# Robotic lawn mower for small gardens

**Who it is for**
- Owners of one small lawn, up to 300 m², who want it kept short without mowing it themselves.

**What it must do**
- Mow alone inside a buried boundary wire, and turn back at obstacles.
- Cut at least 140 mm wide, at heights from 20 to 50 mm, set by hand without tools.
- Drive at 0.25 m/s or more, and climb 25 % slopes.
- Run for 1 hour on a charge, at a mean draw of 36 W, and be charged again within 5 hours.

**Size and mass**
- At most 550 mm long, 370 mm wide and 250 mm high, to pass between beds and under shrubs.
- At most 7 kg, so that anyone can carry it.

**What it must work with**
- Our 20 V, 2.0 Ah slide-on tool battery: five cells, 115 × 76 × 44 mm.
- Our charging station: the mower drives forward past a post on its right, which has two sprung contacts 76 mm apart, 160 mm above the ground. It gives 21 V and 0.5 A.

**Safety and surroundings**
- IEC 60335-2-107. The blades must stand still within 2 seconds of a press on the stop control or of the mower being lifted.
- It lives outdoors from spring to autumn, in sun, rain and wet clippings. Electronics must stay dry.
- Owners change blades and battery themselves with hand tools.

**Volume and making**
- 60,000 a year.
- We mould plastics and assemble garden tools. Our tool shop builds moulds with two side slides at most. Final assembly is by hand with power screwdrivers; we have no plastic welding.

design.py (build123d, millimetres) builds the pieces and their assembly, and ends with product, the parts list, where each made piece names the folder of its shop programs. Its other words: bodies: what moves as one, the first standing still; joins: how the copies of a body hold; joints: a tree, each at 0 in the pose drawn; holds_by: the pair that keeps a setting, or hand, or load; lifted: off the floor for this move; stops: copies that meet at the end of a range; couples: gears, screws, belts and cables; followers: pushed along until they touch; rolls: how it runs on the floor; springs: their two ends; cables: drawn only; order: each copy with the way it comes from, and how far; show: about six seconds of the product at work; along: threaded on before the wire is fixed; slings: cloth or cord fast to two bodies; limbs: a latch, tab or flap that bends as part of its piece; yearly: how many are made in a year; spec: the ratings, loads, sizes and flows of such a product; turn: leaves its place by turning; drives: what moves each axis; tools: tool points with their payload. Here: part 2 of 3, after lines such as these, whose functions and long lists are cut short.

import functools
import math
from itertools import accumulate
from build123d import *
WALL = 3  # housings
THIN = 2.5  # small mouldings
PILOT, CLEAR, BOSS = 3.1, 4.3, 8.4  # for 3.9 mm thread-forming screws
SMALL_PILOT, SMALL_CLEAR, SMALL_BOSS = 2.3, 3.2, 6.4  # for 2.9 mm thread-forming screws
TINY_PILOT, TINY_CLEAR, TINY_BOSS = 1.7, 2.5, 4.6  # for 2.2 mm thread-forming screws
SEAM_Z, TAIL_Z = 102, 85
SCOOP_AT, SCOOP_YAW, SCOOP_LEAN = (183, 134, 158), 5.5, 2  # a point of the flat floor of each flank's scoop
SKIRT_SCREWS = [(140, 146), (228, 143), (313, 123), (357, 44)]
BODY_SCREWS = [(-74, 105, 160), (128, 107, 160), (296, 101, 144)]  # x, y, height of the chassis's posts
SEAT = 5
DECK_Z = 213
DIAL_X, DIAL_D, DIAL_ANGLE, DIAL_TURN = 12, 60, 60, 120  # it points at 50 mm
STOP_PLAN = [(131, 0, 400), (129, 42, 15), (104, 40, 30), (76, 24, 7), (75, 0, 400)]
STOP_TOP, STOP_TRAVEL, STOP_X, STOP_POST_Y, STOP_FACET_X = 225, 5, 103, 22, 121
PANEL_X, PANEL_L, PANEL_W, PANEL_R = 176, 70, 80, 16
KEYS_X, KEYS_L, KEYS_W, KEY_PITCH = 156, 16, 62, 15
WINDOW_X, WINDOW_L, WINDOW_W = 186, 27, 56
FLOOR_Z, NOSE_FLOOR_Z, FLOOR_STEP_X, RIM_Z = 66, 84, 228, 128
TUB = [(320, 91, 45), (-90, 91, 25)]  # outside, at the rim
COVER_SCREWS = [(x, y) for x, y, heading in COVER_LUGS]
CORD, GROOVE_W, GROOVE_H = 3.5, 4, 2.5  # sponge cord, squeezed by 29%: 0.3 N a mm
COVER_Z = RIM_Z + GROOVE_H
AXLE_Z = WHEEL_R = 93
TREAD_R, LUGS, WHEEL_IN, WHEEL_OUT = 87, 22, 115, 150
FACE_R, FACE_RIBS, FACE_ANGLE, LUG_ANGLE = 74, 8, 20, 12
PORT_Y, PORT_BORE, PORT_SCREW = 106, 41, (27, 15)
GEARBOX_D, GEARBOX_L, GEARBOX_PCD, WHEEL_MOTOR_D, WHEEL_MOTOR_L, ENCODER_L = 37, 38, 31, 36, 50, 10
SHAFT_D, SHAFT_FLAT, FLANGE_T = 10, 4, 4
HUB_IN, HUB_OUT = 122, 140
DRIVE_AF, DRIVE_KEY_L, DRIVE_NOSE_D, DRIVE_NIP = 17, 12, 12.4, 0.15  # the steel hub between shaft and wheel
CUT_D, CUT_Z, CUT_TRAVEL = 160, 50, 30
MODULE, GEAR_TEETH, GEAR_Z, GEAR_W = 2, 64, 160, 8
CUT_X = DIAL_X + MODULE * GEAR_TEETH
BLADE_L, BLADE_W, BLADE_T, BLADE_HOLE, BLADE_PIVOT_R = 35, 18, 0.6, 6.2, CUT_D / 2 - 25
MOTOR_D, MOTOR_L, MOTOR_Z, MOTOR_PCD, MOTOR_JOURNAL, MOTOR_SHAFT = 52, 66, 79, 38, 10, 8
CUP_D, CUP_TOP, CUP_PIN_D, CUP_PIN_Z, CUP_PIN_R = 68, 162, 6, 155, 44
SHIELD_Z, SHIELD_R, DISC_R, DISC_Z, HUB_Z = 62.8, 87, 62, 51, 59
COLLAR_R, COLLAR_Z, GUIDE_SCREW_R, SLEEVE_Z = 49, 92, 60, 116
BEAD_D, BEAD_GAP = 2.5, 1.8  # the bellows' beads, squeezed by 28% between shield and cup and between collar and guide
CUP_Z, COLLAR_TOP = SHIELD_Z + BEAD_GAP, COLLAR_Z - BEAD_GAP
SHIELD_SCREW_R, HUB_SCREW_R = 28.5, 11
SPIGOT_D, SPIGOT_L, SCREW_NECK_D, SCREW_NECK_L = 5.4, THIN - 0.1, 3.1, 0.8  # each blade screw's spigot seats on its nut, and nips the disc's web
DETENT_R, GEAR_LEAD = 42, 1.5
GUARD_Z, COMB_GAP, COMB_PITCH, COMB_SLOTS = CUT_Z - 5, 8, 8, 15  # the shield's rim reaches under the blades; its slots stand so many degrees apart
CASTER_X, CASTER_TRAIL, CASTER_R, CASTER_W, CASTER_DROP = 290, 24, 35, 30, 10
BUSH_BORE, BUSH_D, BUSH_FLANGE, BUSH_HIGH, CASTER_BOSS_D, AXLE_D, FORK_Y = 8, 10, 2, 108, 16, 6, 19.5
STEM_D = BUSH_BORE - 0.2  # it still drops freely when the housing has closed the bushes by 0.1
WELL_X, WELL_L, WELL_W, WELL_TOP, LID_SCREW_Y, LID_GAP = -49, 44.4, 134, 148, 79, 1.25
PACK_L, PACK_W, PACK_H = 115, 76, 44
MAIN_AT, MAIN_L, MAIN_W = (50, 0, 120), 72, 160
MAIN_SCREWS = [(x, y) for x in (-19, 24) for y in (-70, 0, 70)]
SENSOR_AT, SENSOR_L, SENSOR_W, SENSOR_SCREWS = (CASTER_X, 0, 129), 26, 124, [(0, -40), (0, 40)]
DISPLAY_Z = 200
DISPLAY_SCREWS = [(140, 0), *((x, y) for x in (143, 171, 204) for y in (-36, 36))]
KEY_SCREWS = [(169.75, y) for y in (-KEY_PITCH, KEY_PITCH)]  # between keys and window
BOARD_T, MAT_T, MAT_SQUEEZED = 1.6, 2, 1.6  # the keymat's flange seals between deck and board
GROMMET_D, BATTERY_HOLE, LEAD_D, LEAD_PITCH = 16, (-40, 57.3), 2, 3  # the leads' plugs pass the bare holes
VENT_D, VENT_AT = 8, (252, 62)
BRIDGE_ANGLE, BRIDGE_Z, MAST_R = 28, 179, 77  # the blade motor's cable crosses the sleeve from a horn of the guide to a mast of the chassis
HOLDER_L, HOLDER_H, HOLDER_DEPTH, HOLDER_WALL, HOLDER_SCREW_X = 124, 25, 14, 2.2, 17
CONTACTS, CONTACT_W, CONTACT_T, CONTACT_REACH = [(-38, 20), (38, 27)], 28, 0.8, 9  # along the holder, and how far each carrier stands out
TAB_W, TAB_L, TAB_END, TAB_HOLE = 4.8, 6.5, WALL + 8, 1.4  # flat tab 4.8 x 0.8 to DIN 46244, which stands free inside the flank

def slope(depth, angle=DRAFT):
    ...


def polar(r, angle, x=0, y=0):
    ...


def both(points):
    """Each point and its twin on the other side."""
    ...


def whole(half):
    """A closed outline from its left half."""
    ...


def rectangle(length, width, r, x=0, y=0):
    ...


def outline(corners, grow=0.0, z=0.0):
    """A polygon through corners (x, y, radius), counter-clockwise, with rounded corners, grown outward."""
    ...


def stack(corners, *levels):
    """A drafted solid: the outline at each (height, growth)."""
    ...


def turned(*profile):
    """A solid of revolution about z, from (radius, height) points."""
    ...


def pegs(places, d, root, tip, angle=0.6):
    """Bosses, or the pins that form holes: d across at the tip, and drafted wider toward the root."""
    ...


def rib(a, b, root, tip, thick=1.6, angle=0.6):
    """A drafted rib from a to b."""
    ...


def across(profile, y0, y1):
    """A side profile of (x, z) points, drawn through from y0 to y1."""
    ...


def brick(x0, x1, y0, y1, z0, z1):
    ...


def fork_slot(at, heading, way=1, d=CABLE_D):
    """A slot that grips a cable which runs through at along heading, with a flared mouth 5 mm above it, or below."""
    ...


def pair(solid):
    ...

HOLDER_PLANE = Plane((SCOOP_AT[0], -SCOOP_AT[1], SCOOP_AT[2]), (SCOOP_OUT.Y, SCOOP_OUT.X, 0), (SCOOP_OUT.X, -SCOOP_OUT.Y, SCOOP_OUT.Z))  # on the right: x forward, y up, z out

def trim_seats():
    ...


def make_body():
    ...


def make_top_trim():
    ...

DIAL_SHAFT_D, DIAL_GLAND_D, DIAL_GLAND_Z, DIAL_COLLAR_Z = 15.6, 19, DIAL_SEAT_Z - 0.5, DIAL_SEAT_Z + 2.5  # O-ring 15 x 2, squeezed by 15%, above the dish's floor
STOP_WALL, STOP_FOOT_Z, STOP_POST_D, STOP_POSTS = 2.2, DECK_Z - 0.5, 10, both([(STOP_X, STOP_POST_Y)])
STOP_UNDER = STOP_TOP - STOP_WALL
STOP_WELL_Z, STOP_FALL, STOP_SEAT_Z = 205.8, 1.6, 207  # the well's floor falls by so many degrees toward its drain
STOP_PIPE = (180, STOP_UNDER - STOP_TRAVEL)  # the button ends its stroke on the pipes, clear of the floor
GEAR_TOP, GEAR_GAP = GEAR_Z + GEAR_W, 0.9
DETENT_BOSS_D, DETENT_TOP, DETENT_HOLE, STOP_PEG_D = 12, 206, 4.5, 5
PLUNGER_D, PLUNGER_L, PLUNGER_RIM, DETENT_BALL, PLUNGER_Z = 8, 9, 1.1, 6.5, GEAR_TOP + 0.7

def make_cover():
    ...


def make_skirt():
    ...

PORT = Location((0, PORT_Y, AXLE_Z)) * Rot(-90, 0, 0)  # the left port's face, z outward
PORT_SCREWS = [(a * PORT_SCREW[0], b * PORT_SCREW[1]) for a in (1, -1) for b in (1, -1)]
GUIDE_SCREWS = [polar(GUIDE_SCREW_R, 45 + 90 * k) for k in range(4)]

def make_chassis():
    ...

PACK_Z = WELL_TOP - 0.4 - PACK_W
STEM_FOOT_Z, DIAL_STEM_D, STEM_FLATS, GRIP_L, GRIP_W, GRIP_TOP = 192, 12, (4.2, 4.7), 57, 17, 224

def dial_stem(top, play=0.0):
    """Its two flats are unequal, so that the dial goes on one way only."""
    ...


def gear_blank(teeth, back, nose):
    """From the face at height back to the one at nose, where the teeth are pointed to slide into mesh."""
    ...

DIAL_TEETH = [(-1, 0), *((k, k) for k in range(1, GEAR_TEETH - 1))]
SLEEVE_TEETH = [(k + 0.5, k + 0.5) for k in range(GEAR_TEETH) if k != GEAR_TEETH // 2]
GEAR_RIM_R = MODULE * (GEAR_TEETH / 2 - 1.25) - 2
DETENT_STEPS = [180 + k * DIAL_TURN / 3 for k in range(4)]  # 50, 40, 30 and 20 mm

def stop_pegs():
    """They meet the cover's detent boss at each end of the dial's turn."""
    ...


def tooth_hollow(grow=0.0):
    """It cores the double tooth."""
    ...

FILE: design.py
def make_dial_gear():
    web, stops, r, top = GEAR_TOP - THIN, stop_pegs(), DIAL_SHAFT_D / 2, DIAL_COLLAR_Z
    with BuildPart() as gear:
        add(gear_blank(DIAL_TEETH, GEAR_TOP, GEAR_Z))
        add(pegs([(0, 0)], 2 * GEAR_RIM_R, GEAR_Z - 1, web, 1), mode=Mode.SUBTRACT)
        add([rib(polar(8, a), polar(GEAR_RIM_R + 1, a), web + 0.5, GEAR_Z + 1) for a in range(0, 360, 40)])
        add(turned((0, GEAR_TOP - 1), (r + slope(top - GEAR_TOP, 0.6), GEAR_TOP - 1), (r, top - 1), (r - 0.55, top), (0, top)))  # the dial's shaft, with a lead-in for its O-ring
        add(pegs([(0, 0)], 16.2, web + 1, GEAR_Z))
        add(pegs([(0, 0)], 10, GEAR_Z - 1, STEM_FOOT_Z - WALL), mode=Mode.SUBTRACT)
        add(Rot(0, 0, DIAL_ANGLE) * dial_stem(top + 1, 0.1), mode=Mode.SUBTRACT)
        add(Pos(0, 0, STEM_FOOT_Z - 4) * Solid.make_cylinder(CLEAR / 2, 5), mode=Mode.SUBTRACT)
        add([Pos(*polar(DETENT_R, a), web - 0.01) * Solid.make_cylinder(DETENT_HOLE / 2, 4) for a in DETENT_STEPS], mode=Mode.SUBTRACT)
        add(pegs(stops, STOP_PEG_D, GEAR_TOP - 1, GEAR_TOP + 6))
        add([*pegs(stops, 2, web - 0.5, GEAR_TOP + 4), tooth_hollow()], mode=Mode.SUBTRACT)
    return gear.part


STOP_BOSS_D, STOP_BOSS_Z, STOP_SCREW_Z = 5.8, STOP_UNDER - 8, STOP_UNDER - 10
STOP_SEAL_T, STOP_BAR_TOP = 2, STOP_PIPE[0] - 1.5  # at rest the springs squeeze a foam washer against each pipe's end
STOP_MAGNETS, STOP_MAGNET_D, STOP_MAGNET_L, STOP_MAGNET_TOP = both([(STOP_X, 6)]), 4, 3, DISPLAY_Z - 1  # north poles up, under the two Hall switches


def stop_facet(drop=0.0):
    """The bevel along the button's front edge."""
    return across([(STOP_FACET_X - 10, STOP_TOP + 1.5 - drop), (STOP_FACET_X + 20, STOP_TOP - 3 - drop), (STOP_FACET_X + 20, STOP_TOP + 2)], -60, 60)


def make_stop_button():
    with BuildPart() as button:
        add(stack(whole(STOP_PLAN), (STOP_FOOT_Z, 0.3), (STOP_TOP, -0.4)))
        fillet(button.edges().group_by(Axis.Z)[-1], 3)
        add(stop_facet(), mode=Mode.SUBTRACT)
        with BuildPart(mode=Mode.SUBTRACT) as room:
            add(stack(whole(STOP_PLAN), (STOP_FOOT_Z - 1, 0.35 - STOP_WALL), (STOP_UNDER, -0.3 - STOP_WALL)))
            fillet(room.edges().group_by(Axis.Z)[-1], 1)
            add(stop_facet(STOP_WALL), mode=Mode.SUBTRACT)
        # bosses for the slider
        add(pegs(STOP_POSTS, STOP_BOSS_D, STOP_UNDER + 1, STOP_BOSS_Z))
        add(pegs(STOP_POSTS, SMALL_PILOT - 0.1, STOP_BOSS_Z - 1, STOP_UNDER + 0.4), mode=Mode.SUBTRACT)
    return button.part


def make_stop_slider():  # two posts that guide the button over 38 mm, and two that carry its magnets
    under, floor = STOP_BAR_TOP - THIN, STOP_MAGNET_TOP - STOP_MAGNET_L
    r, socket = STOP_POST_D / 2, STOP_BOSS_D / 2 + 0.1
    with BuildPart() as slider:
        add(stack(rectangle(17, 2 * STOP_POST_Y + 17, 8, STOP_X), (under, 0), (STOP_BAR_TOP, -0.05)))
        with Locations(*STOP_POSTS):
            add(turned((0, under + 1), (r + slope(STOP_UNDER - under - 1, 0.6), under + 1), (r, STOP_UNDER - 0.4), (r - 0.4, STOP_UNDER), (0, STOP_UNDER)))
            add(turned((0, STOP_BOSS_Z), (socket, STOP_BOSS_Z), (socket + 0.08, STOP_UNDER - 0.4), (socket + 0.5, STOP_UNDER + 0.01), (0, STOP_UNDER + 0.01)), mode=Mode.SUBTRACT)
        add(pegs(STOP_MAGNETS, 7, under + 1, STOP_MAGNET_TOP))
        add(pegs(STOP_POSTS, 6.2, under - 1, STOP_SCREW_Z) + pegs(STOP_MAGNETS, 3.8, under - 1, floor - 1.6), mode=Mode.SUBTRACT)
        with Locations(*((x, y, STOP_BOSS_Z) for x, y in STOP_POSTS)):
            Hole(SMALL_CLEAR / 2, 3)
        with Locations(*((x, y, STOP_MAGNET_TOP) for x, y in STOP_MAGNETS)):
            CounterSinkHole(STOP_MAGNET_D / 2 - 0.04, STOP_MAGNET_D / 2 + 0.3, STOP_MAGNET_L)
    return slider.part


FILM_T, LENS_T, SWITCH_H = 0.5, 1, 5
KEYS = [(KEYS_X, (k - 1.5) * KEY_PITCH) for k in range(4)]


def make_overlay():
    with BuildPart() as film:
        with BuildSketch():
            RectangleRounded(PANEL_L, PANEL_W, PANEL_R)
            with Locations((KEYS_X - PANEL_X, 0)):
                RectangleRounded(KEYS_L + 0.6, KEYS_W + 0.6, 7.3, mode=Mode.SUBTRACT)
            with Locations((WINDOW_X - PANEL_X, 0)):
                RectangleRounded(WINDOW_L, WINDOW_W, 4, mode=Mode.SUBTRACT)
        extrude(amount=FILM_T)
    return film.part


def make_lens():
    with BuildPart() as lens:
        with BuildSketch():
            RectangleRounded(WINDOW_L + 4, WINDOW_W + 4, 6)
        extrude(amount=LENS_T)
    return lens.part


def make_keymat():
    keys, board = rectangle(KEYS_L, KEYS_W, 7, KEYS_X), DISPLAY_Z + BOARD_T
    with BuildPart() as mat:
        add(stack(keys, (board + 1, 0.1), (DECK_Z + 0.4, 0)))
        chamfer(mat.edges().group_by(Axis.Z)[-1], 0.4)
        add(stack(keys, (board, 3.3), (board + MAT_T, 3.2)))  # sealing flange
        add(stack(keys, (board - 1, -1.1), (DECK_Z - 1, -1.3)), mode=Mode.SUBTRACT)
        add(pegs(KEYS, 4, DECK_Z - 0.5, board + SWITCH_H + 0.3))
        add([brick(KEYS_X - 6, KEYS_X + 6, y - 0.5, y + 0.5, DECK_Z, DECK_Z + 1) for y in (-KEY_PITCH, 0, KEY_PITCH)], mode=Mode.SUBTRACT)  # hinges between the keys
    return mat.part


ELECTRODE = [(0, 1.5), (2.5, 1.5), (3, 1), (3, 0), (1.5, 0), (1.5, -12.6), (1.1, -13), (0, -13)]  # its shank takes a 3 mm bullet receptacle


def make_rain_electrode():
    with BuildPart() as pin:
        with BuildSketch(Plane.XZ):
            with BuildLine():
                Polyline(*ELECTRODE, close=True)
            make_face()
        revolve(axis=Axis.Z)
    return pin.part


# ---------------------------------------------------------------- charging contacts: z points out of the flank

CARRIER_L, CARRIER_H, TONGUE = 36, 13, 4


def make_contact_holder():
    shroud, wall = rectangle(HOLDER_L, HOLDER_H, 10), HOLDER_WALL
    screws = [(-HOLDER_SCREW_X, 0), (HOLDER_SCREW_X, 0)]
    with BuildPart() as holder:
        add(stack(shroud, (0, 0.3), (HOLDER_DEPTH - 0.6, 0), (HOLDER_DEPTH, -0.5)))
        add(stack(shroud, (0, 2.2), (1, 2.1), (2, 0.1)))
        add(stack(shroud, (wall, -wall - 0.3), (HOLDER_DEPTH + 1, -wall + 0.1)), mode=Mode.SUBTRACT)
        for side in (1, -1):  # two fins lead the station's post onto the contacts
            fin = [(HOLDER_L / 2 + x, z) for x, z in ((-3, 0), (39, 0), (39, 2.5), (34, 7), (28, 10.5), (20, 12.5), (-2.6, HOLDER_DEPTH - 1))]
            add(across(fin, side * 6 - 2, side * 6 + 2) & rib((0, side * 6), (120, side * 6), 0, HOLDER_DEPTH, 2.2, 1))
        add(stack(rectangle(38, 11, 0, HOLDER_L / 2 + 18.5), (0, 0), (1.6, -0.1)))
        add(stack(rectangle(2 * CONTACTS[1][0] - CARRIER_L + 6, 7, 0), (1, 0.2), (HOLDER_DEPTH - 2, 0)))  # bar between the carriers
        for x, reach in CONTACTS:
            add(stack(rectangle(CARRIER_L, CARRIER_H, 6, x), (1, 0.4), (reach - 1.5, 0), (reach, -1.4)))
            add(stack(rectangle(CARRIER_L - 4, 5.6, 2, x), (reach - 1, 0.2), (reach + TONGUE, -0.1)))
        for x, reach in CONTACTS:
            add(stack(rectangle(CARRIER_L, CARRIER_H, 6, x), (-1, 0.4 - wall), (reach - wall, -wall)), mode=Mode.SUBTRACT)
            add(stack(rectangle(CONTACT_W, CONTACT_T, 0, x), (reach - wall - 1, 0.9), (reach + TONGUE - 2.4, 0.3), (reach + TONGUE - 2, -0.02), (reach + TONGUE + 1, -0.02)), mode=Mode.SUBTRACT)
        add(pegs(screws, SMALL_PILOT - 0.05, -1, HOLDER_DEPTH - 4), mode=Mode.SUBTRACT)
        add([stack(rectangle(length, 3.4, 1, x), (-1, 0.1), (HOLDER_DEPTH - 4, -0.1)) for x, length in ((-7, 12), (7, 12))], mode=Mode.SUBTRACT)  # coring
    return holder.part


def tab_tip(reach):
    return HOLDER_WALL - reach - TAB_END


def tab_hole(reach):
    """The receptacle's dimple catches in it."""
    return 0, tab_tip(reach) + 3.3


def contact_outline(reach):
    """The strip in the flat: its tab and neck, the foot that stands on the flank, its shoulders at y = 0, and its tip, which runs along the mower."""
    half, tip, skew, foot = CONTACT_W / 2, CONTACT_REACH + HOLDER_WALL, math.tan(math.radians(SCOOP_YAW)), HOLDER_WALL + 0.3 - reach
    tab, end = TAB_W / 2, tab_tip(reach)
    side = [(tab - 0.8, end), (tab, end + 1), (tab, end + TAB_L), (tab + 0.9, end + TAB_L), (tab + 0.9, foot), (half + 1.4, foot), (half + 1.4, 0), (half, 0), (half, tip - 4), (half - 4, tip)]
    return [(x, y + x * skew * (y > 0)) for x, y in [*side, *((-x, y) for x, y in side[::-1])]]


def charging_strip(reach):
    with BuildPart() as strip:
        with BuildSketch():
            Polygon(*contact_outline(reach), align=None)
            with Locations(tab_hole(reach)):
                Circle(TAB_HOLE / 2, mode=Mode.SUBTRACT)
        extrude(amount=CONTACT_T)
    return strip.part


def make_rear_strip():
    return charging_strip(CONTACTS[0][1])


def make_front_strip():
    return charging_strip(CONTACTS[1][1])


# ---------------------------------------------------------------- drive wheels: z points out along the axle

WEB_Z = HUB_OUT - WHEEL_OUT  # the wheel's outer side is z = 0
RECESS_R, LIP_R, LIPS = 71.4, 70.5, 6
DRIVE_HEXAGON = [(*polar(DRIVE_AF / math.sqrt(3), 15 + 60 * k), 1) for k in range(6)]


def lip_windows(top=WEB_Z + 1):
    """Under each lip of the wheel, so that it moulds without slides."""
    return [Rot(0, 0, 360 * k / LIPS) * stack(rectangle(5, 15, 0, RECESS_R - 2.6), (WEB_Z - WALL - 1, 0.2), (top, 0)) for k in range(LIPS)]


def make_wheel():
    back, hub = WHEEL_IN - WHEEL_OUT, HUB_IN - WHEEL_OUT
    with BuildPart() as wheel:
        add(turned((0, WEB_Z), (RECESS_R - 0.15, WEB_Z), (RECESS_R, 0), (TREAD_R - 0.4, 0), (TREAD_R + 0.2, back), (TREAD_R - 2.8, back),
                   (TREAD_R - 3.4, -WALL), (RECESS_R + 2.9, -WALL), (RECESS_R + 2.7, WEB_Z - WALL), (0, WEB_Z - WALL)))
        flank = [(TREAD_R - 1.5, -6, 0), (TREAD_R + 1.2, -2.4, 3), (WHEEL_R - 0.5, -1.1, 1)]
        lug = stack(whole(flank), (back, 0.5), (0, 0.1))
        with PolarLocations(0, LUGS):
            add(lug)
        # hub, grass labyrinth, spokes and the lips for the face
        add(pegs([(0, 0)], DRIVE_AF + 7, WEB_Z - 1, hub))
        add(turned((17.6, WEB_Z - 1), (19.8, WEB_Z - 1), (19.5, hub - 6), (17.9, hub - 6)))
        with PolarLocations(0, LIPS, 15):
            add(rib((11, 0), (18.5, 0), WEB_Z - 1, hub + 1, 1.8))
        with PolarLocations(0, 2 * LIPS, 15):
            add(rib((19, 0), (TREAD_R - 2.6, 0), -2, back + 6, 1.8).cut(pegs([(0, 0)], 2 * RECESS_R + 3, 0, WEB_Z - 1)[0]))
        with PolarLocations(0, LIPS):
            add(turned((LIP_R + 0.7, 0), (RECESS_R + 1, 0), (RECESS_R + 1, -3), (LIP_R, -3), (LIP_R, -2)) & brick(60, 80, -6.5, 6.5, -4, 1))
        add(lip_windows(), mode=Mode.SUBTRACT)
        add(stack(DRIVE_HEXAGON, (hub - 0.01, 0.7), (hub + 0.8, 0.18), (WEB_Z - WALL, 0.05)), mode=Mode.SUBTRACT)  # socket for the hub
        with Locations((0, 0, WEB_Z)):
            Hole(DRIVE_NOSE_D / 2 + 0.1, WALL)
    return wheel.part


def make_wheel_hub():  # the nut clamps it on the shaft's shoulder, and nips the wheel's web round its nose
    hub, web = HUB_IN - WHEEL_OUT, WEB_Z - WALL
    with BuildPart() as driver:
        extrude(Face(outline(DRIVE_HEXAGON, z=hub)), amount=web - hub)
        with BuildSketch(Plane.XY.offset(web)):
            Circle(DRIVE_NOSE_D / 2)
        extrude(amount=WALL - DRIVE_NIP)
        with BuildSketch(Plane.XY.offset(hub)):  # for a 10 mm shaft with one flat
            Circle(SHAFT_D / 2 + 0.03)
            with Locations((SHAFT_FLAT + 0.03, 0)):
                Rectangle(4, 12, align=(Align.MIN, Align.CENTER), mode=Mode.SUBTRACT)
        extrude(amount=DRIVE_KEY_L, mode=Mode.SUBTRACT)
        with Locations((0, 0, WEB_Z)):
            Hole(4.03, HUB_OUT - HUB_IN)
    return driver.part


def make_wheel_face():
    dome, pocket, skirt, top, groove = 46, 69, LIP_R - 0.15, 2.7, -1.9
    with BuildPart() as pockets:  # eight, round in their outer corners, with a floor that dips into a groove round the dome
        with BuildSketch(Plane.XY.offset(top)) as plan:
            Circle(pocket)
            Circle(dome - 2, mode=Mode.SUBTRACT)
            with PolarLocations(0, FACE_RIBS, FACE_ANGLE):
                Rectangle(FACE_R, 2.6, align=(Align.MIN, Align.CENTER), mode=Mode.SUBTRACT)
            fillet([v for v in plan.vertices() if math.hypot(v.X, v.Y) > dome], 3.5)
        extrude(amount=groove - top - 0.5, taper=5)
        add(turned((dome + 0.05, top), (dome + 0.55, groove), (dome + 1.5, groove), (dome + 10, 0.5), (FACE_R, 0.7), (FACE_R, top)), mode=Mode.INTERSECT)
    with BuildPart() as face:
        with BuildSketch(Plane.XZ) as section:
            with BuildLine():
                Polyline((0, 9.8), (dome - 8, 9.3), (dome - 0.5, 7.5), (dome + 0.05, top), (FACE_R, top), (FACE_R, 0),
                         (skirt, 0), (skirt, -3.25), (skirt + 0.7, -3.25), (skirt + 0.65, -5), (skirt - 0.8, -8), (skirt - 1.9, -8), (skirt - 2.1, -1.7),
                         (dome + 10.3, -1.8), (dome + 1.8, groove - 2.3), (dome - 1.5, groove - 2.3), (dome - 2.7, 5.6), (dome - 8.2, 7), (0, 7.5), close=True)
            make_face()
            fillet([v for v in section.vertices() if v.Y > 7.2 and v.X > 1 or v.Y > 2.6 and v.X > pocket], 0.9)
        revolve(axis=Axis.Z)
        add(pockets.part, mode=Mode.SUBTRACT)
    return face.part


BEARING_Z, BEARING_W, BEARING_D, SEAL_Z, SEAL_D, SEAL_W = 2, 5, 19, 8.5, 18, 4  # from the port's face
BEARING_SEAT_D, SEAL_SEAT_D = BEARING_D - 0.06, SEAL_D - 0.2
GEARBOX_SCREWS = [polar(GEARBOX_PCD / 2, 45 + 90 * k) for k in range(4)]


def make_motor_flange(seat=BEARING_SEAT_D):
    with BuildPart() as flange:
        add(stack(rectangle(2 * PORT_SCREW[0] + 12, 52, 9), (0, 0), (FLANGE_T, -0.07)))
        add(pegs([(0, 0)], 23.4, FLANGE_T - 1, SEAL_Z + SEAL_W + 1))
        add(turned((GEARBOX_D / 2 + 0.15, 0), (PORT_BORE / 2 - 0.2, 0), (PORT_BORE / 2 - 0.25, -2.4), (PORT_BORE / 2 - 0.7, -3), (GEARBOX_D / 2 + 0.25, -3)))  # spigot in the port
        add(turned((20.8, -0.01), (23.6, -0.01), (23.55, 1.5), (20.85, 1.5)), mode=Mode.SUBTRACT)  # groove for O-ring 42 x 2
        bore = [(BEARING_D / 2 + 0.4, -0.01), (seat / 2, BEARING_D / 2 + 0.4 - seat / 2), (seat / 2, BEARING_Z + BEARING_W), (7.8, BEARING_Z + BEARING_W), (7.8, SEAL_Z),  # bearing 6800
                (SEAL_SEAT_D / 2, SEAL_Z), (SEAL_SEAT_D / 2, SEAL_Z + SEAL_W + 0.4), (SEAL_D / 2 + 0.4, SEAL_Z + SEAL_W + 1.01)]  # lip seal 10 x 18 x 4
        add(turned((0, -0.01), *bore, (0, bore[-1][1])), mode=Mode.SUBTRACT)
        with Locations(*((x, y, FLANGE_T) for x, y in PORT_SCREWS)):
            Hole(CLEAR / 2)
        with Locations(*((x, y, FLANGE_T) for x, y in GEARBOX_SCREWS)):
            Hole(1.7)
    return flange.part


GEARMOTOR_L = GEARBOX_L + WHEEL_MOTOR_L + ENCODER_L
SHAFT_SHOULDER, SHAFT_END = HUB_IN + DRIVE_KEY_L - PORT_Y, HUB_OUT - PORT_Y + 13


def make_gearmotor():
    can, box = WHEEL_MOTOR_D / 2, GEARBOX_D / 2
    with BuildPart() as unit:
        add(turned((SHAFT_D / 2 + 0.05, -10), (SHAFT_D / 2 + 0.05, 0), (7.8, 0), (7.8, BEARING_Z), (BEARING_D / 2 - 0.1, BEARING_Z), (BEARING_D / 2 - 0.1, 0), (box - 0.5, 0), (box, -0.5),
                   (box, -8), (box - 0.4, -8), (box - 0.4, -8.6), (box, -8.6), (box, 6 - GEARBOX_L), (box - 1, 6 - GEARBOX_L), (box - 1, -GEARBOX_L), (can, -GEARBOX_L),
                   (can, -GEARBOX_L - WHEEL_MOTOR_L), (can - 2, -GEARBOX_L - WHEEL_MOTOR_L), (can - 2.5, -GEARMOTOR_L), (0, -GEARMOTOR_L), (0, -10)))
        add(brick(4, 17, -7, 7, -GEARMOTOR_L + 2, -GEARMOTOR_L + ENCODER_L - 1), mode=Mode.SUBTRACT)  # six-way socket: motor and Hall encoder
        with Locations(*GEARBOX_SCREWS):
            Cylinder(1.5, 8, align=(Align.CENTER, Align.CENTER, Align.MAX), mode=Mode.SUBTRACT)
    return unit.part


def make_gearmotor_shaft():
    r = SHAFT_D / 2
    with BuildPart() as shaft:
        add(turned((0, -9.9), (r, -9.9), (r, SHAFT_SHOULDER), (4, SHAFT_SHOULDER), (4, SHAFT_END - 0.8), (3.2, SHAFT_END), (0, SHAFT_END)))
        add(brick(SHAFT_FLAT, r + 1, -r, r, HUB_IN - PORT_Y - 1, SHAFT_SHOULDER + 0.01), mode=Mode.SUBTRACT)
    return shaft.part


# ---------------------------------------------------------------- cutting unit: on its own axis, at its height over the ground

SLEEVE_R, CAM_R, GUIDE_TOP = 49.5, 37.7, CUP_TOP + 1
CAM_RISE = CUT_TRAVEL / DIAL_TURN  # mm a degree
GUIDE_R, PAD_Z, SLEEVE_LUG_ANGLE = CUP_D / 2 + 0.22, CUP_TOP - CUT_TRAVEL - 2, -DIAL_TURN / 2  # the cup runs in the foot of the guide's bore and on six pads, which it never leaves
SHIELD_SCREWS = [polar(SHIELD_SCREW_R, 90 * k) for k in range(4)]
MOTOR_SCREWS = [polar(MOTOR_PCD / 2, 45 + 90 * k) for k in range(4)]
HUB_SCREWS = [polar(HUB_SCREW_R, 60 + 120 * k) for k in range(3)]
BLADE_ANGLES = [120 * k for k in range(3)]
BLADE_TAIL, HUB_TOP, HUB_D, HUB_FLANGE_D, HUB_FLANGE_T, MOTOR_FLAT, HUB_PLAY = 10.5, 75, 14, 30, 8, 3, 0.04


def pad_face(grow=0.0):
    """Under each pad the bore is drafted the other way."""
    return rib((GUIDE_R - 3, 0), (GUIDE_R + grow, 0), COLLAR_Z, PAD_Z, 5.2)


def make_guide():
    with BuildPart() as guide:
        add(turned((0, COLLAR_Z), (COLLAR_R + 5, COLLAR_Z), (COLLAR_R + 4.9, COLLAR_Z + WALL), (CAM_R - 0.05, COLLAR_Z + WALL), (CAM_R - 0.72, GUIDE_TOP), (0, GUIDE_TOP)))
        collar = COLLAR_R + WALL + 0.25  # a rim with a lead-in centres it on the chassis's collar
        add(turned((collar, COLLAR_Z), (COLLAR_R + 5, COLLAR_Z), (COLLAR_R + 4.9, COLLAR_TOP - 1.6), (collar + 0.5, COLLAR_TOP - 1.6), (collar + 0.05, COLLAR_TOP - 1)))
        with PolarLocations(0, 4, 45):
            add(stack(rectangle(20, 12, 5.5, GUIDE_SCREW_R - 4), (COLLAR_Z, 0), (COLLAR_Z + WALL, -0.1)))
        with PolarLocations(0, 8, 22.5):
            add(rib((CUP_D / 2 + 2, 0), (SLEEVE_R - 3, 0), COLLAR_Z + 1, SLEEVE_Z, 1.8))  # the sleeve turns on these
        add(pair(Rot(0, 0, SLEEVE_LUG_ANGLE) * rib((SLEEVE_R + 1.7, -1.7), (SLEEVE_R + 1.7, -9.7), COLLAR_Z + 1, SLEEVE_Z + 6, 2.2)))  # the sleeve's stops
        bore, top = GUIDE_R, BRIDGE_Z + 5
        horn = turned((0, GUIDE_TOP - 1), (CAM_R - 0.75, GUIDE_TOP - 1), (CAM_R - 0.95, top), (0, top)) & rib((30, 0), (40, 0), GUIDE_TOP - 1, top, 13, 5)
        add(Rot(0, 0, BRIDGE_ANGLE) * horn.cut(fork_slot((CAM_R - 1.5, 0, BRIDGE_Z), 0)))
        add(turned((0, COLLAR_Z - 1), (bore, COLLAR_Z - 1), (bore + slope(top - COLLAR_Z, 0.6), top + 1), (0, top + 1)), mode=Mode.SUBTRACT)
        pad = across([(bore + slope(PAD_Z - COLLAR_Z, 0.6), COLLAR_Z), (bore + 1.2, COLLAR_Z), (bore + 1.2, PAD_Z + 3), (bore + 0.45, PAD_Z + 3), (bore, PAD_Z)], -4, 4)
        with PolarLocations(0, 6):
            add(pad_face(), mode=Mode.SUBTRACT)
            add(pad & rib((bore - 3, 0), (bore + 3, 0), COLLAR_Z, PAD_Z + 3, 5))
        low = CUP_PIN_Z - CUT_TRAVEL - CUP_PIN_D / 2 - 0.2
        add(stack(rectangle(CUP_PIN_D + 0.3, 90, 0), (low, 0), (GUIDE_TOP + 1, 0.38)), mode=Mode.SUBTRACT)  # slots that key the cup
        with Locations(*((x, y, COLLAR_Z + WALL) for x, y in GUIDE_SCREWS)):
            Hole(CLEAR / 2)
    return guide.part


def cam_height(angle):
    """Of the ramp that carries the cup's left pin, which stands at 90 degrees. Its last stretch is steeper."""
    steep = math.atan(math.degrees(CAM_RISE) / (CAM_R - 0.2))
    return CUP_PIN_Z - CUP_PIN_D / 2 / math.cos(steep) + CAM_RISE * (angle - 90) + max(angle - 50, 0) / 30


def sleeve_bore():
    return turned((0, SLEEVE_Z - 1), (CAM_R + 0.01, SLEEVE_Z - 1), (CAM_R - 0.4, GEAR_Z), (0, GEAR_Z))


def make_sleeve():
    floor, web = SLEEVE_Z + THIN, GEAR_TOP - THIN
    angles = [100 - 10 * k for k in range(15)]
    ramp = Solid.make_loft([Wire.make_polygon([(*polar(r, a), z) for r, z in ((35, SLEEVE_Z + 1), (43, SLEEVE_Z + 1), (43, cam_height(a)), (35, cam_height(a)))]) for a in angles])
    ramp = ramp.cut(Rot(0, 0, angles[0]) * stack(rectangle(20, 10, 0, 39, 5), (SLEEVE_Z, 0.1), (GEAR_Z, 1)))
    land = CUP_PIN_Z - CUP_PIN_D / 2  # on it the cutter's weight doesn't turn the sleeve, which stays at its stop while the cover is off
    wall = turned((CAM_R - 1, SLEEVE_Z), (CAM_R + 3, SLEEVE_Z), (CAM_R + 2.4, land), (CAM_R - 1, land))
    with BuildPart() as sleeve:
        add(gear_blank(SLEEVE_TEETH, GEAR_Z, GEAR_TOP))
        add(pegs([(0, 0)], 2 * GEAR_RIM_R, GEAR_Z - 1, web, 1), mode=Mode.SUBTRACT)
        add(turned((0, SLEEVE_Z), (SLEEVE_R - 0.6, SLEEVE_Z), (SLEEVE_R, web + 0.5), (0, web + 0.5)))
        add(rib(polar(SLEEVE_R - 2, SLEEVE_LUG_ANGLE), polar(SLEEVE_R + 3.4, SLEEVE_LUG_ANGLE), web + 0.5, SLEEVE_Z, 2.2))  # runs between the guide's stops
        add(turned((0, floor), (SLEEVE_R - 3.1, floor), (SLEEVE_R - 2.5, GEAR_TOP + 1), (0, GEAR_TOP + 1)), mode=Mode.SUBTRACT)
        with PolarLocations(0, 2):
            add(ramp & wall)
        add(sleeve_bore(), mode=Mode.SUBTRACT)
    return sleeve.part

def make_motor_cup():
    r, floor = CUP_D / 2, MOTOR_Z - WALL
    with BuildPart() as cup:
        add(turned((10.1, floor), (r - 2.8, floor), (r - 2.6, CUP_Z), (r - 0.5, CUP_Z), (r, CUP_Z + 0.5), (r, CUP_TOP - 0.6), (r - 0.6, CUP_TOP), (r - 2.2, CUP_TOP), (r - 3, MOTOR_Z), (10.1, MOTOR_Z)))
        for turn in (90, -90):
            add(Pos(0, 0, CUP_PIN_Z) * Rot(turn, 0, 0) * turned((0, r - 1.5), (CUP_PIN_D / 2, r - 1.5), (CUP_PIN_D / 2, CUP_PIN_R - 0.5), (CUP_PIN_D / 2 - 0.5, CUP_PIN_R), (0, CUP_PIN_R)))
        add(pegs(SHIELD_SCREWS, SMALL_BOSS, floor + 1, SHIELD_Z))
        add(pegs(SHIELD_SCREWS, SMALL_PILOT - 0.05, SHIELD_Z - 1, floor), mode=Mode.SUBTRACT)
        add(turned((22.8, MOTOR_Z + 0.01), (25.6, MOTOR_Z + 0.01), (25.55, MOTOR_Z - 1.5), (22.85, MOTOR_Z - 1.5)), mode=Mode.SUBTRACT)  # groove for O-ring 46 x 2
        with Locations(*((x, y, MOTOR_Z) for x, y in MOTOR_SCREWS)):
            Hole(2.25, WALL + 1)
    return cup.part


BELLOWS_T, BELLOWS_CONES = 0.9, 9  # soft enough for the cutter's weight to draw it out


def bellows_line():
    """Radius and height along the middle of the bellows' wall, from the bead round the cup's bosses to the bead on the collar."""
    low, high, inner, outer = SHIELD_Z + BEAD_GAP / 2, COLLAR_TOP + BEAD_GAP / 2, CUP_D / 2 + 3, COLLAR_R - 2
    folds = [(outer if k % 2 else inner, low + (high - low) * k / BELLOWS_CONES + z) for k in range(1, BELLOWS_CONES) for z in (-0.7, 0.7)]
    return [(SHIELD_SCREW_R + (SMALL_BOSS + BEAD_D) / 2, low), (inner, low), *folds, (outer - 1, high - 0.5), (outer + 1, high), (COLLAR_R + WALL / 2, high)]


def make_bellows():
    line = [Vector(r, 0, z) for r, z in bellows_line()]
    ways = [(b - a).normalized() for a, b in zip(line, line[1:])]
    sides = [[], []]
    for p, a, b in zip(line, ways[:1] + ways, ways + ways[-1:]):
        out = Vector(-a.Z - b.Z, 0, a.X + b.X) * (BELLOWS_T / 2 / (1 + a.dot(b)))
        sides[0].append(p + out), sides[1].append(p - out)
    with BuildPart() as bellows:
        with BuildSketch(Plane.XZ):
            Polygon(*((p.X, p.Z) for p in sides[1] + sides[0][::-1]), align=None)
            with Locations(*((p.X, p.Z) for p in (line[0], line[-1]))):
                Circle(BEAD_D / 2)
        revolve(axis=Axis.Z)
    return bellows.part


def comb_slots():
    """Ahead of the blades and behind them the shield's rim is a comb, which passes grass but no finger."""
    slot = stack(rectangle(12, COMB_GAP, 0, SHIELD_R - 1), (GUARD_Z - 1, 0.2), (DISC_Z + 2.5, -0.3))
    return [Rot(0, 0, end + COMB_PITCH * (k - (COMB_SLOTS - 1) / 2)) * slot for end in (0, 180) for k in range(COMB_SLOTS)]


def make_shield():
    under = SHIELD_Z - THIN
    with BuildPart() as shield:
        with BuildSketch(Plane.XZ):
            with BuildLine():
                Polyline((HUB_FLANGE_D / 2 + 3, under), (SHIELD_R - 7, under), (SHIELD_R - THIN, DISC_Z + 3), (SHIELD_R - THIN + 0.2, GUARD_Z), (SHIELD_R + 0.2, GUARD_Z), (SHIELD_R, DISC_Z + 4.2), (SHIELD_R - 5.8, SHIELD_Z),
                         (COLLAR_R + 7, SHIELD_Z), (COLLAR_R + 6.8, FLOOR_Z - 1), (COLLAR_R + 5.2, FLOOR_Z - 1), (COLLAR_R + 5, SHIELD_Z), (HUB_FLANGE_D / 2 + 3, SHIELD_Z), close=True)
            make_face()
        revolve(axis=Axis.Z)
        add(comb_slots(), mode=Mode.SUBTRACT)
        with Locations(*((x, y, SHIELD_Z) for x, y in SHIELD_SCREWS)):
            Hole(SMALL_CLEAR / 2)
    return shield.part


def make_blade_motor():
    r, top = MOTOR_D / 2, MOTOR_Z + MOTOR_L
    with BuildPart() as motor:
        add(turned((MOTOR_JOURNAL / 2 + 0.05, MOTOR_Z + 10), (MOTOR_JOURNAL / 2 + 0.05, MOTOR_Z - 3), (9.5, MOTOR_Z - 3), (10, MOTOR_Z - 2.5), (10, MOTOR_Z), (r - 1, MOTOR_Z), (r, MOTOR_Z + 1),
                   (r, top - 9), (r - 0.8, top - 9), (r - 0.8, top - 1), (r - 1.8, top), (9, top), (8, top + 4), (0, top + 4), (0, MOTOR_Z + 10)))
        add(brick(-21, -12, -6, 6, top - 1, top + 6))  # keyed two-way socket
        with Locations(*((x, y, MOTOR_Z) for x, y in MOTOR_SCREWS)):
            Cylinder(2, 7, align=(Align.CENTER, Align.CENTER, Align.MIN), mode=Mode.SUBTRACT)
    return motor.part


def make_blade_motor_shaft():
    r, end = MOTOR_SHAFT / 2, HUB_Z - THIN + 0.5
    with BuildPart() as shaft:
        add(turned((2, end), (r - 0.4, end), (r, end + 0.4), (r, HUB_TOP), (MOTOR_JOURNAL / 2, HUB_TOP), (MOTOR_JOURNAL / 2, MOTOR_Z + 9.9), (0, MOTOR_Z + 9.9), (0, end + 12), (2, end + 12)))
        add(brick(MOTOR_FLAT, r + 1, -r, r, end - 1, HUB_TOP), mode=Mode.SUBTRACT)
    return shaft.part


def make_disc_hub():
    r, flange, foot = HUB_D / 2, HUB_FLANGE_D / 2, HUB_Z - THIN
    with BuildPart() as hub:
        add(turned((0, foot), (r - 0.4, foot), (r, foot + 0.4), (r, HUB_Z), (flange - 0.4, HUB_Z), (flange, HUB_Z + 0.4), (flange, HUB_Z + HUB_FLANGE_T - 0.4), (flange - 0.4, HUB_Z + HUB_FLANGE_T),
                   (r, HUB_Z + HUB_FLANGE_T), (r, HUB_TOP - 0.4), (r - 0.4, HUB_TOP), (0, HUB_TOP)))
        with BuildSketch(Plane.XY.offset(foot)):  # for an 8 mm shaft with one flat
            Circle(MOTOR_SHAFT / 2 + HUB_PLAY)
            with Locations((MOTOR_FLAT + HUB_PLAY, 0)):
                Rectangle(4, 12, align=(Align.MIN, Align.CENTER), mode=Mode.SUBTRACT)
        extrude(amount=HUB_TOP - foot, mode=Mode.SUBTRACT)
        with Locations(*((x, y, HUB_Z + HUB_FLANGE_T) for x, y in HUB_SCREWS)):
            Hole(2)  # M4
    return hub.part


def make_disc():
    top, pivots = DISC_Z + THIN, [polar(BLADE_PIVOT_R, a) for a in BLADE_ANGLES]
    with BuildPart() as disc:
        with BuildSketch(Plane.XZ) as section:
            with BuildLine():
                Polyline((HUB_D / 2 + 0.1, HUB_Z), (17.5, HUB_Z), (26, top), (DISC_R - 2, top), (DISC_R - 1.8, top + 2.5), (DISC_R - 0.1, top + 2.5), (DISC_R, DISC_Z),
                         (25.2, DISC_Z), (16.7, HUB_Z - THIN), (HUB_D / 2 + 0.1, HUB_Z - THIN), close=True)
            make_face()
            fillet([v for v in section.vertices() if 10 < v.X < 30], 2)
        revolve(axis=Axis.Z)
        add(pegs(pivots, 11.4, top - 1, top + 3))
        with BuildSketch(Plane.XY.offset(top)):  # pockets for M4 nuts
            with PolarLocations(BLADE_PIVOT_R, 3):
                RegularPolygon(3.55, 6, major_radius=False)
        extrude(amount=4, mode=Mode.SUBTRACT)
        with Locations(*((x, y, HUB_Z) for x, y in pivots)):
            Hole(SPIGOT_D / 2 + 0.05)
        with Locations(*((x, y, HUB_Z) for x, y in HUB_SCREWS)):
            Hole(2.1)
    return disc.part


BLADE_BEVEL = 20


def make_blade():  # standard 35 x 18 mower blade, with an edge along each side
    land = BLADE_T / math.tan(math.radians(BLADE_BEVEL))
    with BuildPart() as blade:
        with BuildSketch(Plane.YZ.offset(-BLADE_TAIL)):
            Polygon((-BLADE_W / 2, 0), (BLADE_W / 2, 0), (BLADE_W / 2 - land, BLADE_T), (land - BLADE_W / 2, BLADE_T), align=None)
        extrude(amount=BLADE_L)
        Hole(BLADE_HOLE / 2)
    return blade.part


SOCKET_AF, SOCKET_DEPTH = 3, 2


def blade_screw_profile(shank=2, groove=True):
    neck = [(SCREW_NECK_D / 2, SPIGOT_L), (SCREW_NECK_D / 2, SPIGOT_L + SCREW_NECK_L), (shank, SPIGOT_L + SCREW_NECK_L)] if groove else [(shank, SPIGOT_L)]
    return [(0, -3.8), (4.2, -3.8), (5, -3), (5, -1), (3, -1), (3, 0), (SPIGOT_D / 2, 0), (SPIGOT_D / 2, SPIGOT_L), *neck, (shank, 7.9), (shank - 0.4, 8.3), (0, 8.3)]


def make_blade_screw():  # M4 with a shoulder for the blade to swing on
    with BuildPart() as screw:
        add(turned(*blade_screw_profile()))
        with BuildSketch(Plane.XY.offset(-3.8)):
            RegularPolygon(SOCKET_AF / 2, 6, major_radius=False)
        extrude(amount=SOCKET_DEPTH, mode=Mode.SUBTRACT)
    return screw.part


# ---------------------------------------------------------------- caster: on its swivel axis

FORK_TOP, FORK_CROWN_Z, FORK_BOSS_Z = NOSE_FLOOR_Z - BUSH_FLANGE, 77, 70
CLIP_Z = BUSH_HIGH + BUSH_FLANGE + CASTER_DROP
STEM_TOP, AXLE_CLIP = CLIP_Z + 3, 2 * FORK_Y + 0.1
STEM_END_D, STEM_GROOVE, AXLE_GROOVE, CLIP_T = 7.4, (6, 0.75), (5, 0.75), 0.7  # for DIN 6799 clips
CAP_DEPTH, CAP_WALL = 25, 1.2


def make_caster_fork():
    x = -CASTER_TRAIL
    with BuildPart() as fork:
        with BuildSketch(Plane.XZ) as side:
            Polygon((x - 6, CASTER_R - 8), (x + 7, CASTER_R - 8), (12, FORK_CROWN_Z - 3.3), (11.96, FORK_CROWN_Z), (x - 10, FORK_CROWN_Z), (x - 10.1, FORK_CROWN_Z - 3.3), align=None)
            fillet(side.vertices().group_by(Axis.Y)[0], 6)
        extrude(amount=FORK_Y, both=True)
        with BuildSketch(Plane.YZ) as room:
            Polygon((-16.5, 20), (16.5, 20), (16, FORK_CROWN_Z - 3.5), (-16, FORK_CROWN_Z - 3.5), align=None)
            fillet(room.vertices().group_by(Axis.Y)[-1], 2)
        extrude(amount=50, both=True, mode=Mode.SUBTRACT)
        add(pegs([(0, 0)], 14.5, FORK_CROWN_Z - 1, FORK_TOP) + pegs([(0, 0)], 14.5, FORK_CROWN_Z - 1, FORK_BOSS_Z))
        add([rib((0, 0), (x - 6, y), FORK_CROWN_Z - 1, FORK_TOP - 1.5, 2) for y in (-13, 13)])
        with Locations((0, 0, FORK_TOP)):
            Hole(STEM_D / 2 - 0.04, FORK_TOP - FORK_BOSS_Z + 1)
        add(Pos(x, 30, CASTER_R) * Rot(90, 0, 0) * Solid.make_cylinder(AXLE_D / 2 + 0.05, 60), mode=Mode.SUBTRACT)
    return fork.part


def make_caster_wheel():
    half = CASTER_W / 2
    with BuildPart() as wheel:
        with BuildSketch(Plane.XZ):
            with BuildLine():
                ThreePointArc((CASTER_R - 1.6, half), (CASTER_R, 0), (CASTER_R - 1.6, -half))
                Polyline((CASTER_R - 1.6, -half), (CASTER_R - 3.2, -half), (CASTER_R - 3.4, -1.2), (6.3, -1.2), (6, -half - 0.9), (AXLE_D / 2 + 0.25, -half - 0.9), (AXLE_D / 2 + 0.1, 0),
                         (AXLE_D / 2 + 0.25, half + 0.9), (6, half + 0.9), (6.3, 1.2), (CASTER_R - 3.4, 1.2), (CASTER_R - 3.2, half), (CASTER_R - 1.6, half))
            make_face()
        revolve(axis=Axis.Z)
        with PolarLocations(0, 6):
            add([rib((5.5, 0), (CASTER_R - 2.8, 0), 0, way * (half - 3), 1.4) for way in (1, -1)])
    return wheel.part


def stem_profile(groove=True):
    r, end, foot = STEM_D / 2, STEM_END_D / 2, FORK_BOSS_Z
    d, wide = STEM_GROOVE
    notch = [(end, CLIP_Z), (d / 2, CLIP_Z), (d / 2, CLIP_Z + wide), (end, CLIP_Z + wide)] * groove
    return [(0, foot - 2.5), (5.1, foot - 2.5), (5.5, foot - 2.1), (5.5, foot), (r, foot), (r, CLIP_Z - 1.6), (end, CLIP_Z - 1), *notch, (end, STEM_TOP - 0.5), (end - 0.5, STEM_TOP), (0, STEM_TOP)]


def make_caster_stem():
    with BuildPart() as stem:
        add(turned(*stem_profile()))
    return stem.part


def axle_profile(groove=True):
    r, clip = AXLE_D / 2, AXLE_CLIP
    d, wide = AXLE_GROOVE
    notch = [(r, clip), (d / 2, clip), (d / 2, clip + wide), (r, clip + wide)] * groove
    return [(0, -2), (4.1, -2), (4.5, -1.6), (4.5, 0), (r, 0), *notch, (r, clip + 2.5), (r - 0.5, clip + 3), (0, clip + 3)]


def make_caster_axle():
    with BuildPart() as axle:
        add(turned(*axle_profile()))
    return axle.part


# ---------------------------------------------------------------- boards

DISPLAY_OUTLINE = [(210, 42, 4), (137, 42, 4), (137, 12, 2), (STOP_X - 9, 12, 3)]  # left half, with a tongue under the stop button


def board(corners, holes, tiny_holes=()):
    with BuildPart() as blank:
        extrude(Face(outline(corners)), amount=BOARD_T)
        with Locations(*holes):
            Hole(SMALL_CLEAR / 2)
        for at in tiny_holes:
            with Locations(at):
                Hole(TINY_CLEAR / 2)
    return blank.part


def make_main_board():
    return board(rectangle(MAIN_L, MAIN_W, 3), MAIN_SCREWS)


def make_sensor_board():
    return board(rectangle(SENSOR_L, SENSOR_W, 3), SENSOR_SCREWS)


def make_display_board():
    return board(whole(DISPLAY_OUTLINE), DISPLAY_SCREWS, KEY_SCREWS)


# ---------------------------------------------------------------- bought parts

def ring(bore, outside, height):
    return turned((bore / 2, 0), (outside / 2, 0), (outside / 2, height), (bore / 2, height))


def pan_screw(d, length, head, high, point):
    with BuildPart() as screw:
        add(turned((0, -length), (d * (0.1 if point > d / 2 else 0.38), -length), (d / 2, point - length), (d / 2, 0), (head / 2, 0), (head / 2, high * 0.5), (head * 0.33, high), (0, high)))
        with Locations((0, 0, high)):
            Box(d, d / 5, high, mode=Mode.SUBTRACT)
            Box(d / 5, d, high, mode=Mode.SUBTRACT)
    return screw.part


def tapping_screw(d, length):
    return pan_screw(d, length, round(1.9 * d, 1), 0.83 * d, 0.8 * d)


def lock_nut(d, flats, hexagon, high):
    with BuildPart() as nut:
        with BuildSketch():
            RegularPolygon(flats / 2, 6, major_radius=False)
        extrude(amount=hexagon)
        add(turned((0, hexagon), (flats * 0.47, hexagon), (flats * 0.4, high), (0, high)))
        Hole(d / 2)
    return nut.part


def e_clip(groove, outside, thick):
    with BuildPart() as clip:
        add(ring(groove, outside, thick))
        add(brick(0, outside, -groove * 0.42, groove * 0.42, -1, 1), mode=Mode.SUBTRACT)
    return clip.part


def o_ring(bore, cord):
    return Solid.make_torus((bore + cord) / 2, cord / 2)


def make_housing_seal():
    path = outline(whole(TUB), GROOVE_W / 2, RIM_Z + CORD / 2)
    with BuildPart() as seal:
        with BuildSketch(Plane(path @ 0, z_dir=path % 0)):
            Circle(CORD / 2)
        sweep(path=path)
    return seal.part


def make_bearing_outer_ring():
    r, edge = BEARING_D / 2, 0.3
    return turned((6.65, 0), (r - edge, 0), (r, edge), (r, BEARING_W - edge), (r - edge, BEARING_W), (6.65, BEARING_W))


def end_cap(tube, deep):
    """Its bore is 3% under the tube that it is stretched onto; its mouth is at z = 0."""
    r = round(0.97 * tube / 2, 1)
    return turned((r, 0), (r + CAP_WALL, 0), (r + CAP_WALL, deep + 0.2), (r + 0.2, deep + CAP_WALL), (0, deep + CAP_WALL), (0, deep), (r, deep))


def make_detent_plunger():
    """The case of the plunger, which holds its ball and spring captive; its mouth is at z = 0."""
    r, bore = PLUNGER_D / 2, DETENT_BALL / 2 + 0.05
    return turned((bore - 0.35, 0), (r + 0.25, 0), (r + 0.25, PLUNGER_RIM), (r, PLUNGER_RIM), (r, PLUNGER_L - 0.4), (r - 0.4, PLUNGER_L), (0, PLUNGER_L), (0, PLUNGER_L - 0.7), (bore, PLUNGER_L - 0.7), (bore, 1))


def make_shaft_seal():
    r = SHAFT_D / 2
    return turned((r, 3), (r, SEAL_W), (SEAL_D / 2, SEAL_W), (SEAL_D / 2, 0), (SEAL_D / 2 - 1.2, 0), (SEAL_D / 2 - 1.2, 2.8), (r + 1.2, 2.8), (r + 1, 1), (r, 1.2))


def make_bush():
    r = BUSH_BORE / 2 + 0.02
    return turned((r, -BUSH_FLANGE), (7.5, -BUSH_FLANGE), (7.5, 0), (BUSH_D / 2, 0), (BUSH_D / 2, 7.5), (BUSH_D / 2 - 0.4, 8), (r, 8))


def make_insert():
    return turned((2, -8), (2.5, -8), (2.5, 0), (2, 0))


def make_grommet():
    r = GROMMET_D / 2
    return turned((2.5, -1.5), (r + 1.3, -1.5), (r + 1.3, 0), (r, 0), (r, WALL), (r + 1.3, WALL), (r + 0.3, WALL + 1.5), (2.5, WALL + 1.5))


def make_lead_seal():
    """The hole squeezes it onto its two leads."""
    r = GROMMET_D / 2 + 0.7
    with BuildPart() as seal:
        add(turned((0, -2), (r - 1.1, -2), (r + 0.2, 0), (r, 0), (r, WALL), (r + 1.2, WALL), (r + 0.7, WALL + 1.5), (0, WALL + 1.5)))
        with GridLocations(LEAD_PITCH, 0, 2, 1):
            Hole(LEAD_D / 2)
    return seal.part


def make_vent():
    r = VENT_D / 2
    return turned((0, -3), (r + 1.5, -3), (r + 2, 0), (r, 0), (r, WALL + 2), (r - 1.5, WALL + 2), (r - 1.5, -1.5), (0, -1.5))


PACK_Y, TOWER_X, TOWER_END = 0.5 - WELL_W / 2, 12 - PACK_H / 2, 9  # about the middle of the well; the pack stands on its side, rails to the rear


def pack_blades():
    """The four blades of the pack's slide-on interface: plus, thermistor, data, minus."""
    return [brick(TOWER_X - 10, TOWER_X - 2, TOWER_END - 12, TOWER_END + 0.5, z - 0.5, z + 0.5) for z in (-15, -5, 5, 15)]


def make_battery():
    with BuildPart() as pack:
        add(brick(TOWER_X, PACK_H / 2, PACK_Y, PACK_Y + PACK_L, -PACK_W / 2, PACK_W / 2))
        fillet(pack.edges(), 5)
        add(brick(TOWER_X - 12, TOWER_X + 1, PACK_Y + 6, TOWER_END, -24, 24))
        add([brick(TOWER_X - 4, TOWER_X, PACK_Y + 25, TOWER_END + 1, z - 2, z + 2) for z in (-23, 23)] + pack_blades(), mode=Mode.SUBTRACT)  # rail grooves and contact slots
    return pack.part


def make_battery_shoe():
    with BuildPart() as shoe:
        add(brick(TOWER_X - 12, TOWER_X - 0.2, TOWER_END, WELL_W / 2 - 16, -29, 29))
        add([brick(TOWER_X - 12, TOWER_X - 0.2, PACK_Y + 30, TOWER_END + 1, z - 2.4, z + 2.4) for z in (-26.6, 26.6)])
        add([brick(TOWER_X - 3.8, TOWER_X - 0.2, PACK_Y + 30, TOWER_END + 1, z - 1.8, z + 1.8) for z in (-23, 23)] + pack_blades())
    return shoe.part


STOP_SPRING = dict(wire=0.9, outer=17, active_coils=3.5, free_length=28, fitted_length=round(STOP_UNDER - STOP_SEAT_Z, 1))
CASTER_SPRING_Z, CAP_CEILING = CLIP_Z + CLIP_T, SENSOR_AT[2] - CAP_WALL  # the sensor board backs the cap
CASTER_SPRING = dict(wire=0.6, outer=11.4, active_coils=5.5, free_length=21, fitted_length=round(CAP_CEILING - CASTER_SPRING_Z, 1))  # it drives the caster down when the nose is lifted
BALL_Z = GEAR_TOP + math.sqrt(DETENT_BALL ** 2 - DETENT_HOLE ** 2) / 2


def coil(spring):
    return ring(spring["outer"] - 2 * spring["wire"], spring["outer"], spring["fitted_length"])


def make_stop_spring():
    return coil(STOP_SPRING)


def make_caster_spring():
    return coil(CASTER_SPRING)


DIGITS_L, DIGITS_W, DIGITS_H, DIGIT_PITCH = 19, 50.3, 8, 12.7


def make_led_segments():
    """Four digits of seven segments on their diffuser."""
    strokes = [(x, 0, 1.5, 5.2) for x in (-6.4, 0, 6.4)] + [(x, y, 5, 1.5) for x in (-3.2, 3.2) for y in (-3.5, 3.5)]
    with BuildPart() as digits:
        add(brick(-8, 8, -24, 24, DIGITS_H - 2, DIGITS_H - 1))
        with BuildSketch(Plane.XY.offset(DIGITS_H - 1)):
            for x, y, length, width in strokes:
                with Locations(*((x, y - 0.1 * x + (k - 1.5) * DIGIT_PITCH * 0.96) for k in range(4))):
                    RectangleRounded(length, width, 0.6)
        extrude(amount=1.1)
    return digits.part


def make_led_display():
    with BuildPart() as case:
        Box(DIGITS_L, DIGITS_W, DIGITS_H, align=(Align.CENTER, Align.CENTER, Align.MIN))
        add(make_led_segments(), mode=Mode.SUBTRACT)
    return case.part


# ---------------------------------------------------------------- places

DOWN = Rot(180, 0, 0)  # a screw that goes in from below
PORTS = [Rot(0, 0, 180) * PORT, PORT]  # right, left
HUBS = [port * Pos(0, 0, WHEEL_OUT - PORT_Y) * Rot(0, 0, LUG_ANGLE) for port in PORTS]
SOCKET_UP = Rot(0, 0, -90)
CUTTER, CASTER, DIAL = Pos(CUT_X, 0), Pos(CASTER_X, 0), Pos(DIAL_X, 0)
BLADES = [CUTTER * Rot(0, 0, a) * Pos(BLADE_PIVOT_R, 0) for a in BLADE_ANGLES]
CASTER_AXLE = Pos(CASTER_X - CASTER_TRAIL, 0, CASTER_R) * Rot(-90, 0, 0)
HOLDER, PACK = Location(HOLDER_PLANE), Pos(WELL_X, 0, PACK_Z + PACK_W / 2)
STRIPS = [HOLDER * Pos(x, CONTACT_T / 2, reach - HOLDER_WALL) * Rot(90, 0, 0) for x, reach in CONTACTS]
LID_SCREWS = both([(WELL_X, LID_SCREW_Y)])
LED = Pos(WINDOW_X, 0, DISPLAY_Z + BOARD_T)

if __name__ == "__main__":
    screw, small_screw, long_screw, tiny_screw = tapping_screw(3.9, 16), tapping_screw(2.9, 9.5), tapping_screw(2.9, 13), tapping_screw(2.2, 6.5)
    m3_screw, m4_screw, m4_long = pan_screw(3, 10, 5.6, 2.4, 0.36), pan_screw(4, 8, 8, 3.1, 0.48), pan_screw(4, 10, 8, 3.1, 0.48)
    wheel, face, flange, gearmotor, shaft = make_wheel(), make_wheel_face(), make_motor_flange(), make_gearmotor(), make_gearmotor_shaft()
    blade, blade_screw, electrode, stop_spring = make_blade(), make_blade_screw(), make_rain_electrode(), make_stop_spring()
    wheel_hub, sealing_washer, bush = make_wheel_hub(), ring(3.2, 7, 0.5), make_bush()
    stop_magnet, stop_seal = Solid.make_cylinder(STOP_MAGNET_D / 2, STOP_MAGNET_L), ring(11, 15, STOP_SEAL_T)
    assembly = Compound(children=[
        Pos() * make_chassis(),  # Chassis-1
        Pos() * make_cover(),  # Cover-1
        Pos() * make_body(),  # Body-1
        Pos() * make_top_trim(),  # Top trim-1
        Pos() * make_skirt(),  # Skirt-1
        Pos() * make_housing_seal(),  # Housing seal-1
        *[Pos(x, y, COVER_Z + WALL) * screw for x, y in COVER_SCREWS],  # Cover screw
        *[Pos(x, y, z - SEAT) * DOWN * screw for x, y, z in trim_seats()],  # Trim screw
        *[Pos(x, y, z - WALL) * DOWN * screw for x, y, z in both(BODY_SCREWS)],  # Body screw
        *[Pos(x, y, SEAM_Z - WALL) * DOWN * screw for x, y in both(SKIRT_SCREWS)],  # Skirt screw
        *[port * flange for port in PORTS],  # Motor flange
        *[port * SOCKET_UP * gearmotor for port in PORTS],  # Gearmotor
        *[port * Rot(0, 0, LUG_ANGLE) * shaft for port in PORTS],  # Gearmotor shaft
        *[port * Pos(0, 0, BEARING_Z) * make_bearing_outer_ring() for port in PORTS],  # Bearing outer ring
        *[port * Pos(0, 0, BEARING_Z) * ring(SHAFT_D, 12.9, BEARING_W) for port in PORTS],  # Bearing inner ring
        *[port * Pos(0, 0, SEAL_Z) * make_shaft_seal() for port in PORTS],  # Shaft seal
        *[port * Pos(0, 0, 0.75) * o_ring(42, 2) for port in PORTS],  # Flange O-ring
        *[port * Pos(x, y, FLANGE_T) * sealing_washer for port in PORTS for x, y in GEARBOX_SCREWS],  # Gearbox washer
        *[port * Pos(x, y, FLANGE_T + 0.5) * m3_screw for port in PORTS for x, y in GEARBOX_SCREWS],  # Gearbox screw
        *[port * Pos(x, y, FLANGE_T) * screw for port in PORTS for x, y in PORT_SCREWS],  # Flange screw
        *[hub * wheel_hub for hub in HUBS],  # Wheel hub
        *[hub * wheel for hub in HUBS],  # Wheel
        *[hub * Pos(0, 0, WEB_Z) * ring(8.4, 16, 1.6) for hub in HUBS],  # Wheel washer
        *[hub * Pos(0, 0, WEB_Z + 1.6) * lock_nut(8, 13, 6.8, 9.2) for hub in HUBS],  # Wheel nut
        *[hub * face for hub in HUBS],  # Wheel face
        CUTTER * make_bellows(),  # Bellows-1
        CUTTER * make_guide(),  # Guide-1
        *[CUTTER * Pos(x, y, COLLAR_Z + WALL) * screw for x, y in GUIDE_SCREWS],  # Guide screw
        CUTTER * make_sleeve(),  # Sleeve-1
        CUTTER * make_motor_cup(),  # Motor cup-1
        CUTTER * Pos(0, 0, MOTOR_Z - 0.75) * o_ring(46, 2),  # Motor O-ring-1
        CUTTER * make_blade_motor(),  # Blade motor-1
        CUTTER * make_blade_motor_shaft(),  # Blade motor shaft-1
        *[CUTTER * Pos(x, y, MOTOR_Z - WALL) * DOWN * m4_screw for x, y in MOTOR_SCREWS],  # Motor screw
        CUTTER * make_shield(),  # Shield-1
        *[CUTTER * Pos(x, y, SHIELD_Z - THIN) * DOWN * long_screw for x, y in SHIELD_SCREWS],  # Shield screw
        CUTTER * make_disc_hub(),  # Disc hub-1
        CUTTER * make_disc(),  # Disc-1
        *[CUTTER * Pos(x, y, HUB_Z - THIN) * DOWN * m4_long for x, y in HUB_SCREWS],  # Disc screw
        CUTTER * Pos(0, 0, HUB_Z - THIN - 1) * ring(4.3, 12, 1),  # Hub washer-1
        CUTTER * Pos(0, 0, HUB_Z - THIN - 1) * DOWN * m4_long,  # Hub screw-1
        *[pivot * Pos(0, 0, CUT_Z) * blade for pivot in BLADES],  # Blade
        *[pivot * Pos(0, 0, DISC_Z) * blade_screw for pivot in BLADES],  # Blade screw
        *[pivot * Pos(0, 0, DISC_Z + THIN) * lock_nut(4, 7, 3.2, 5) for pivot in BLADES],  # Blade nut
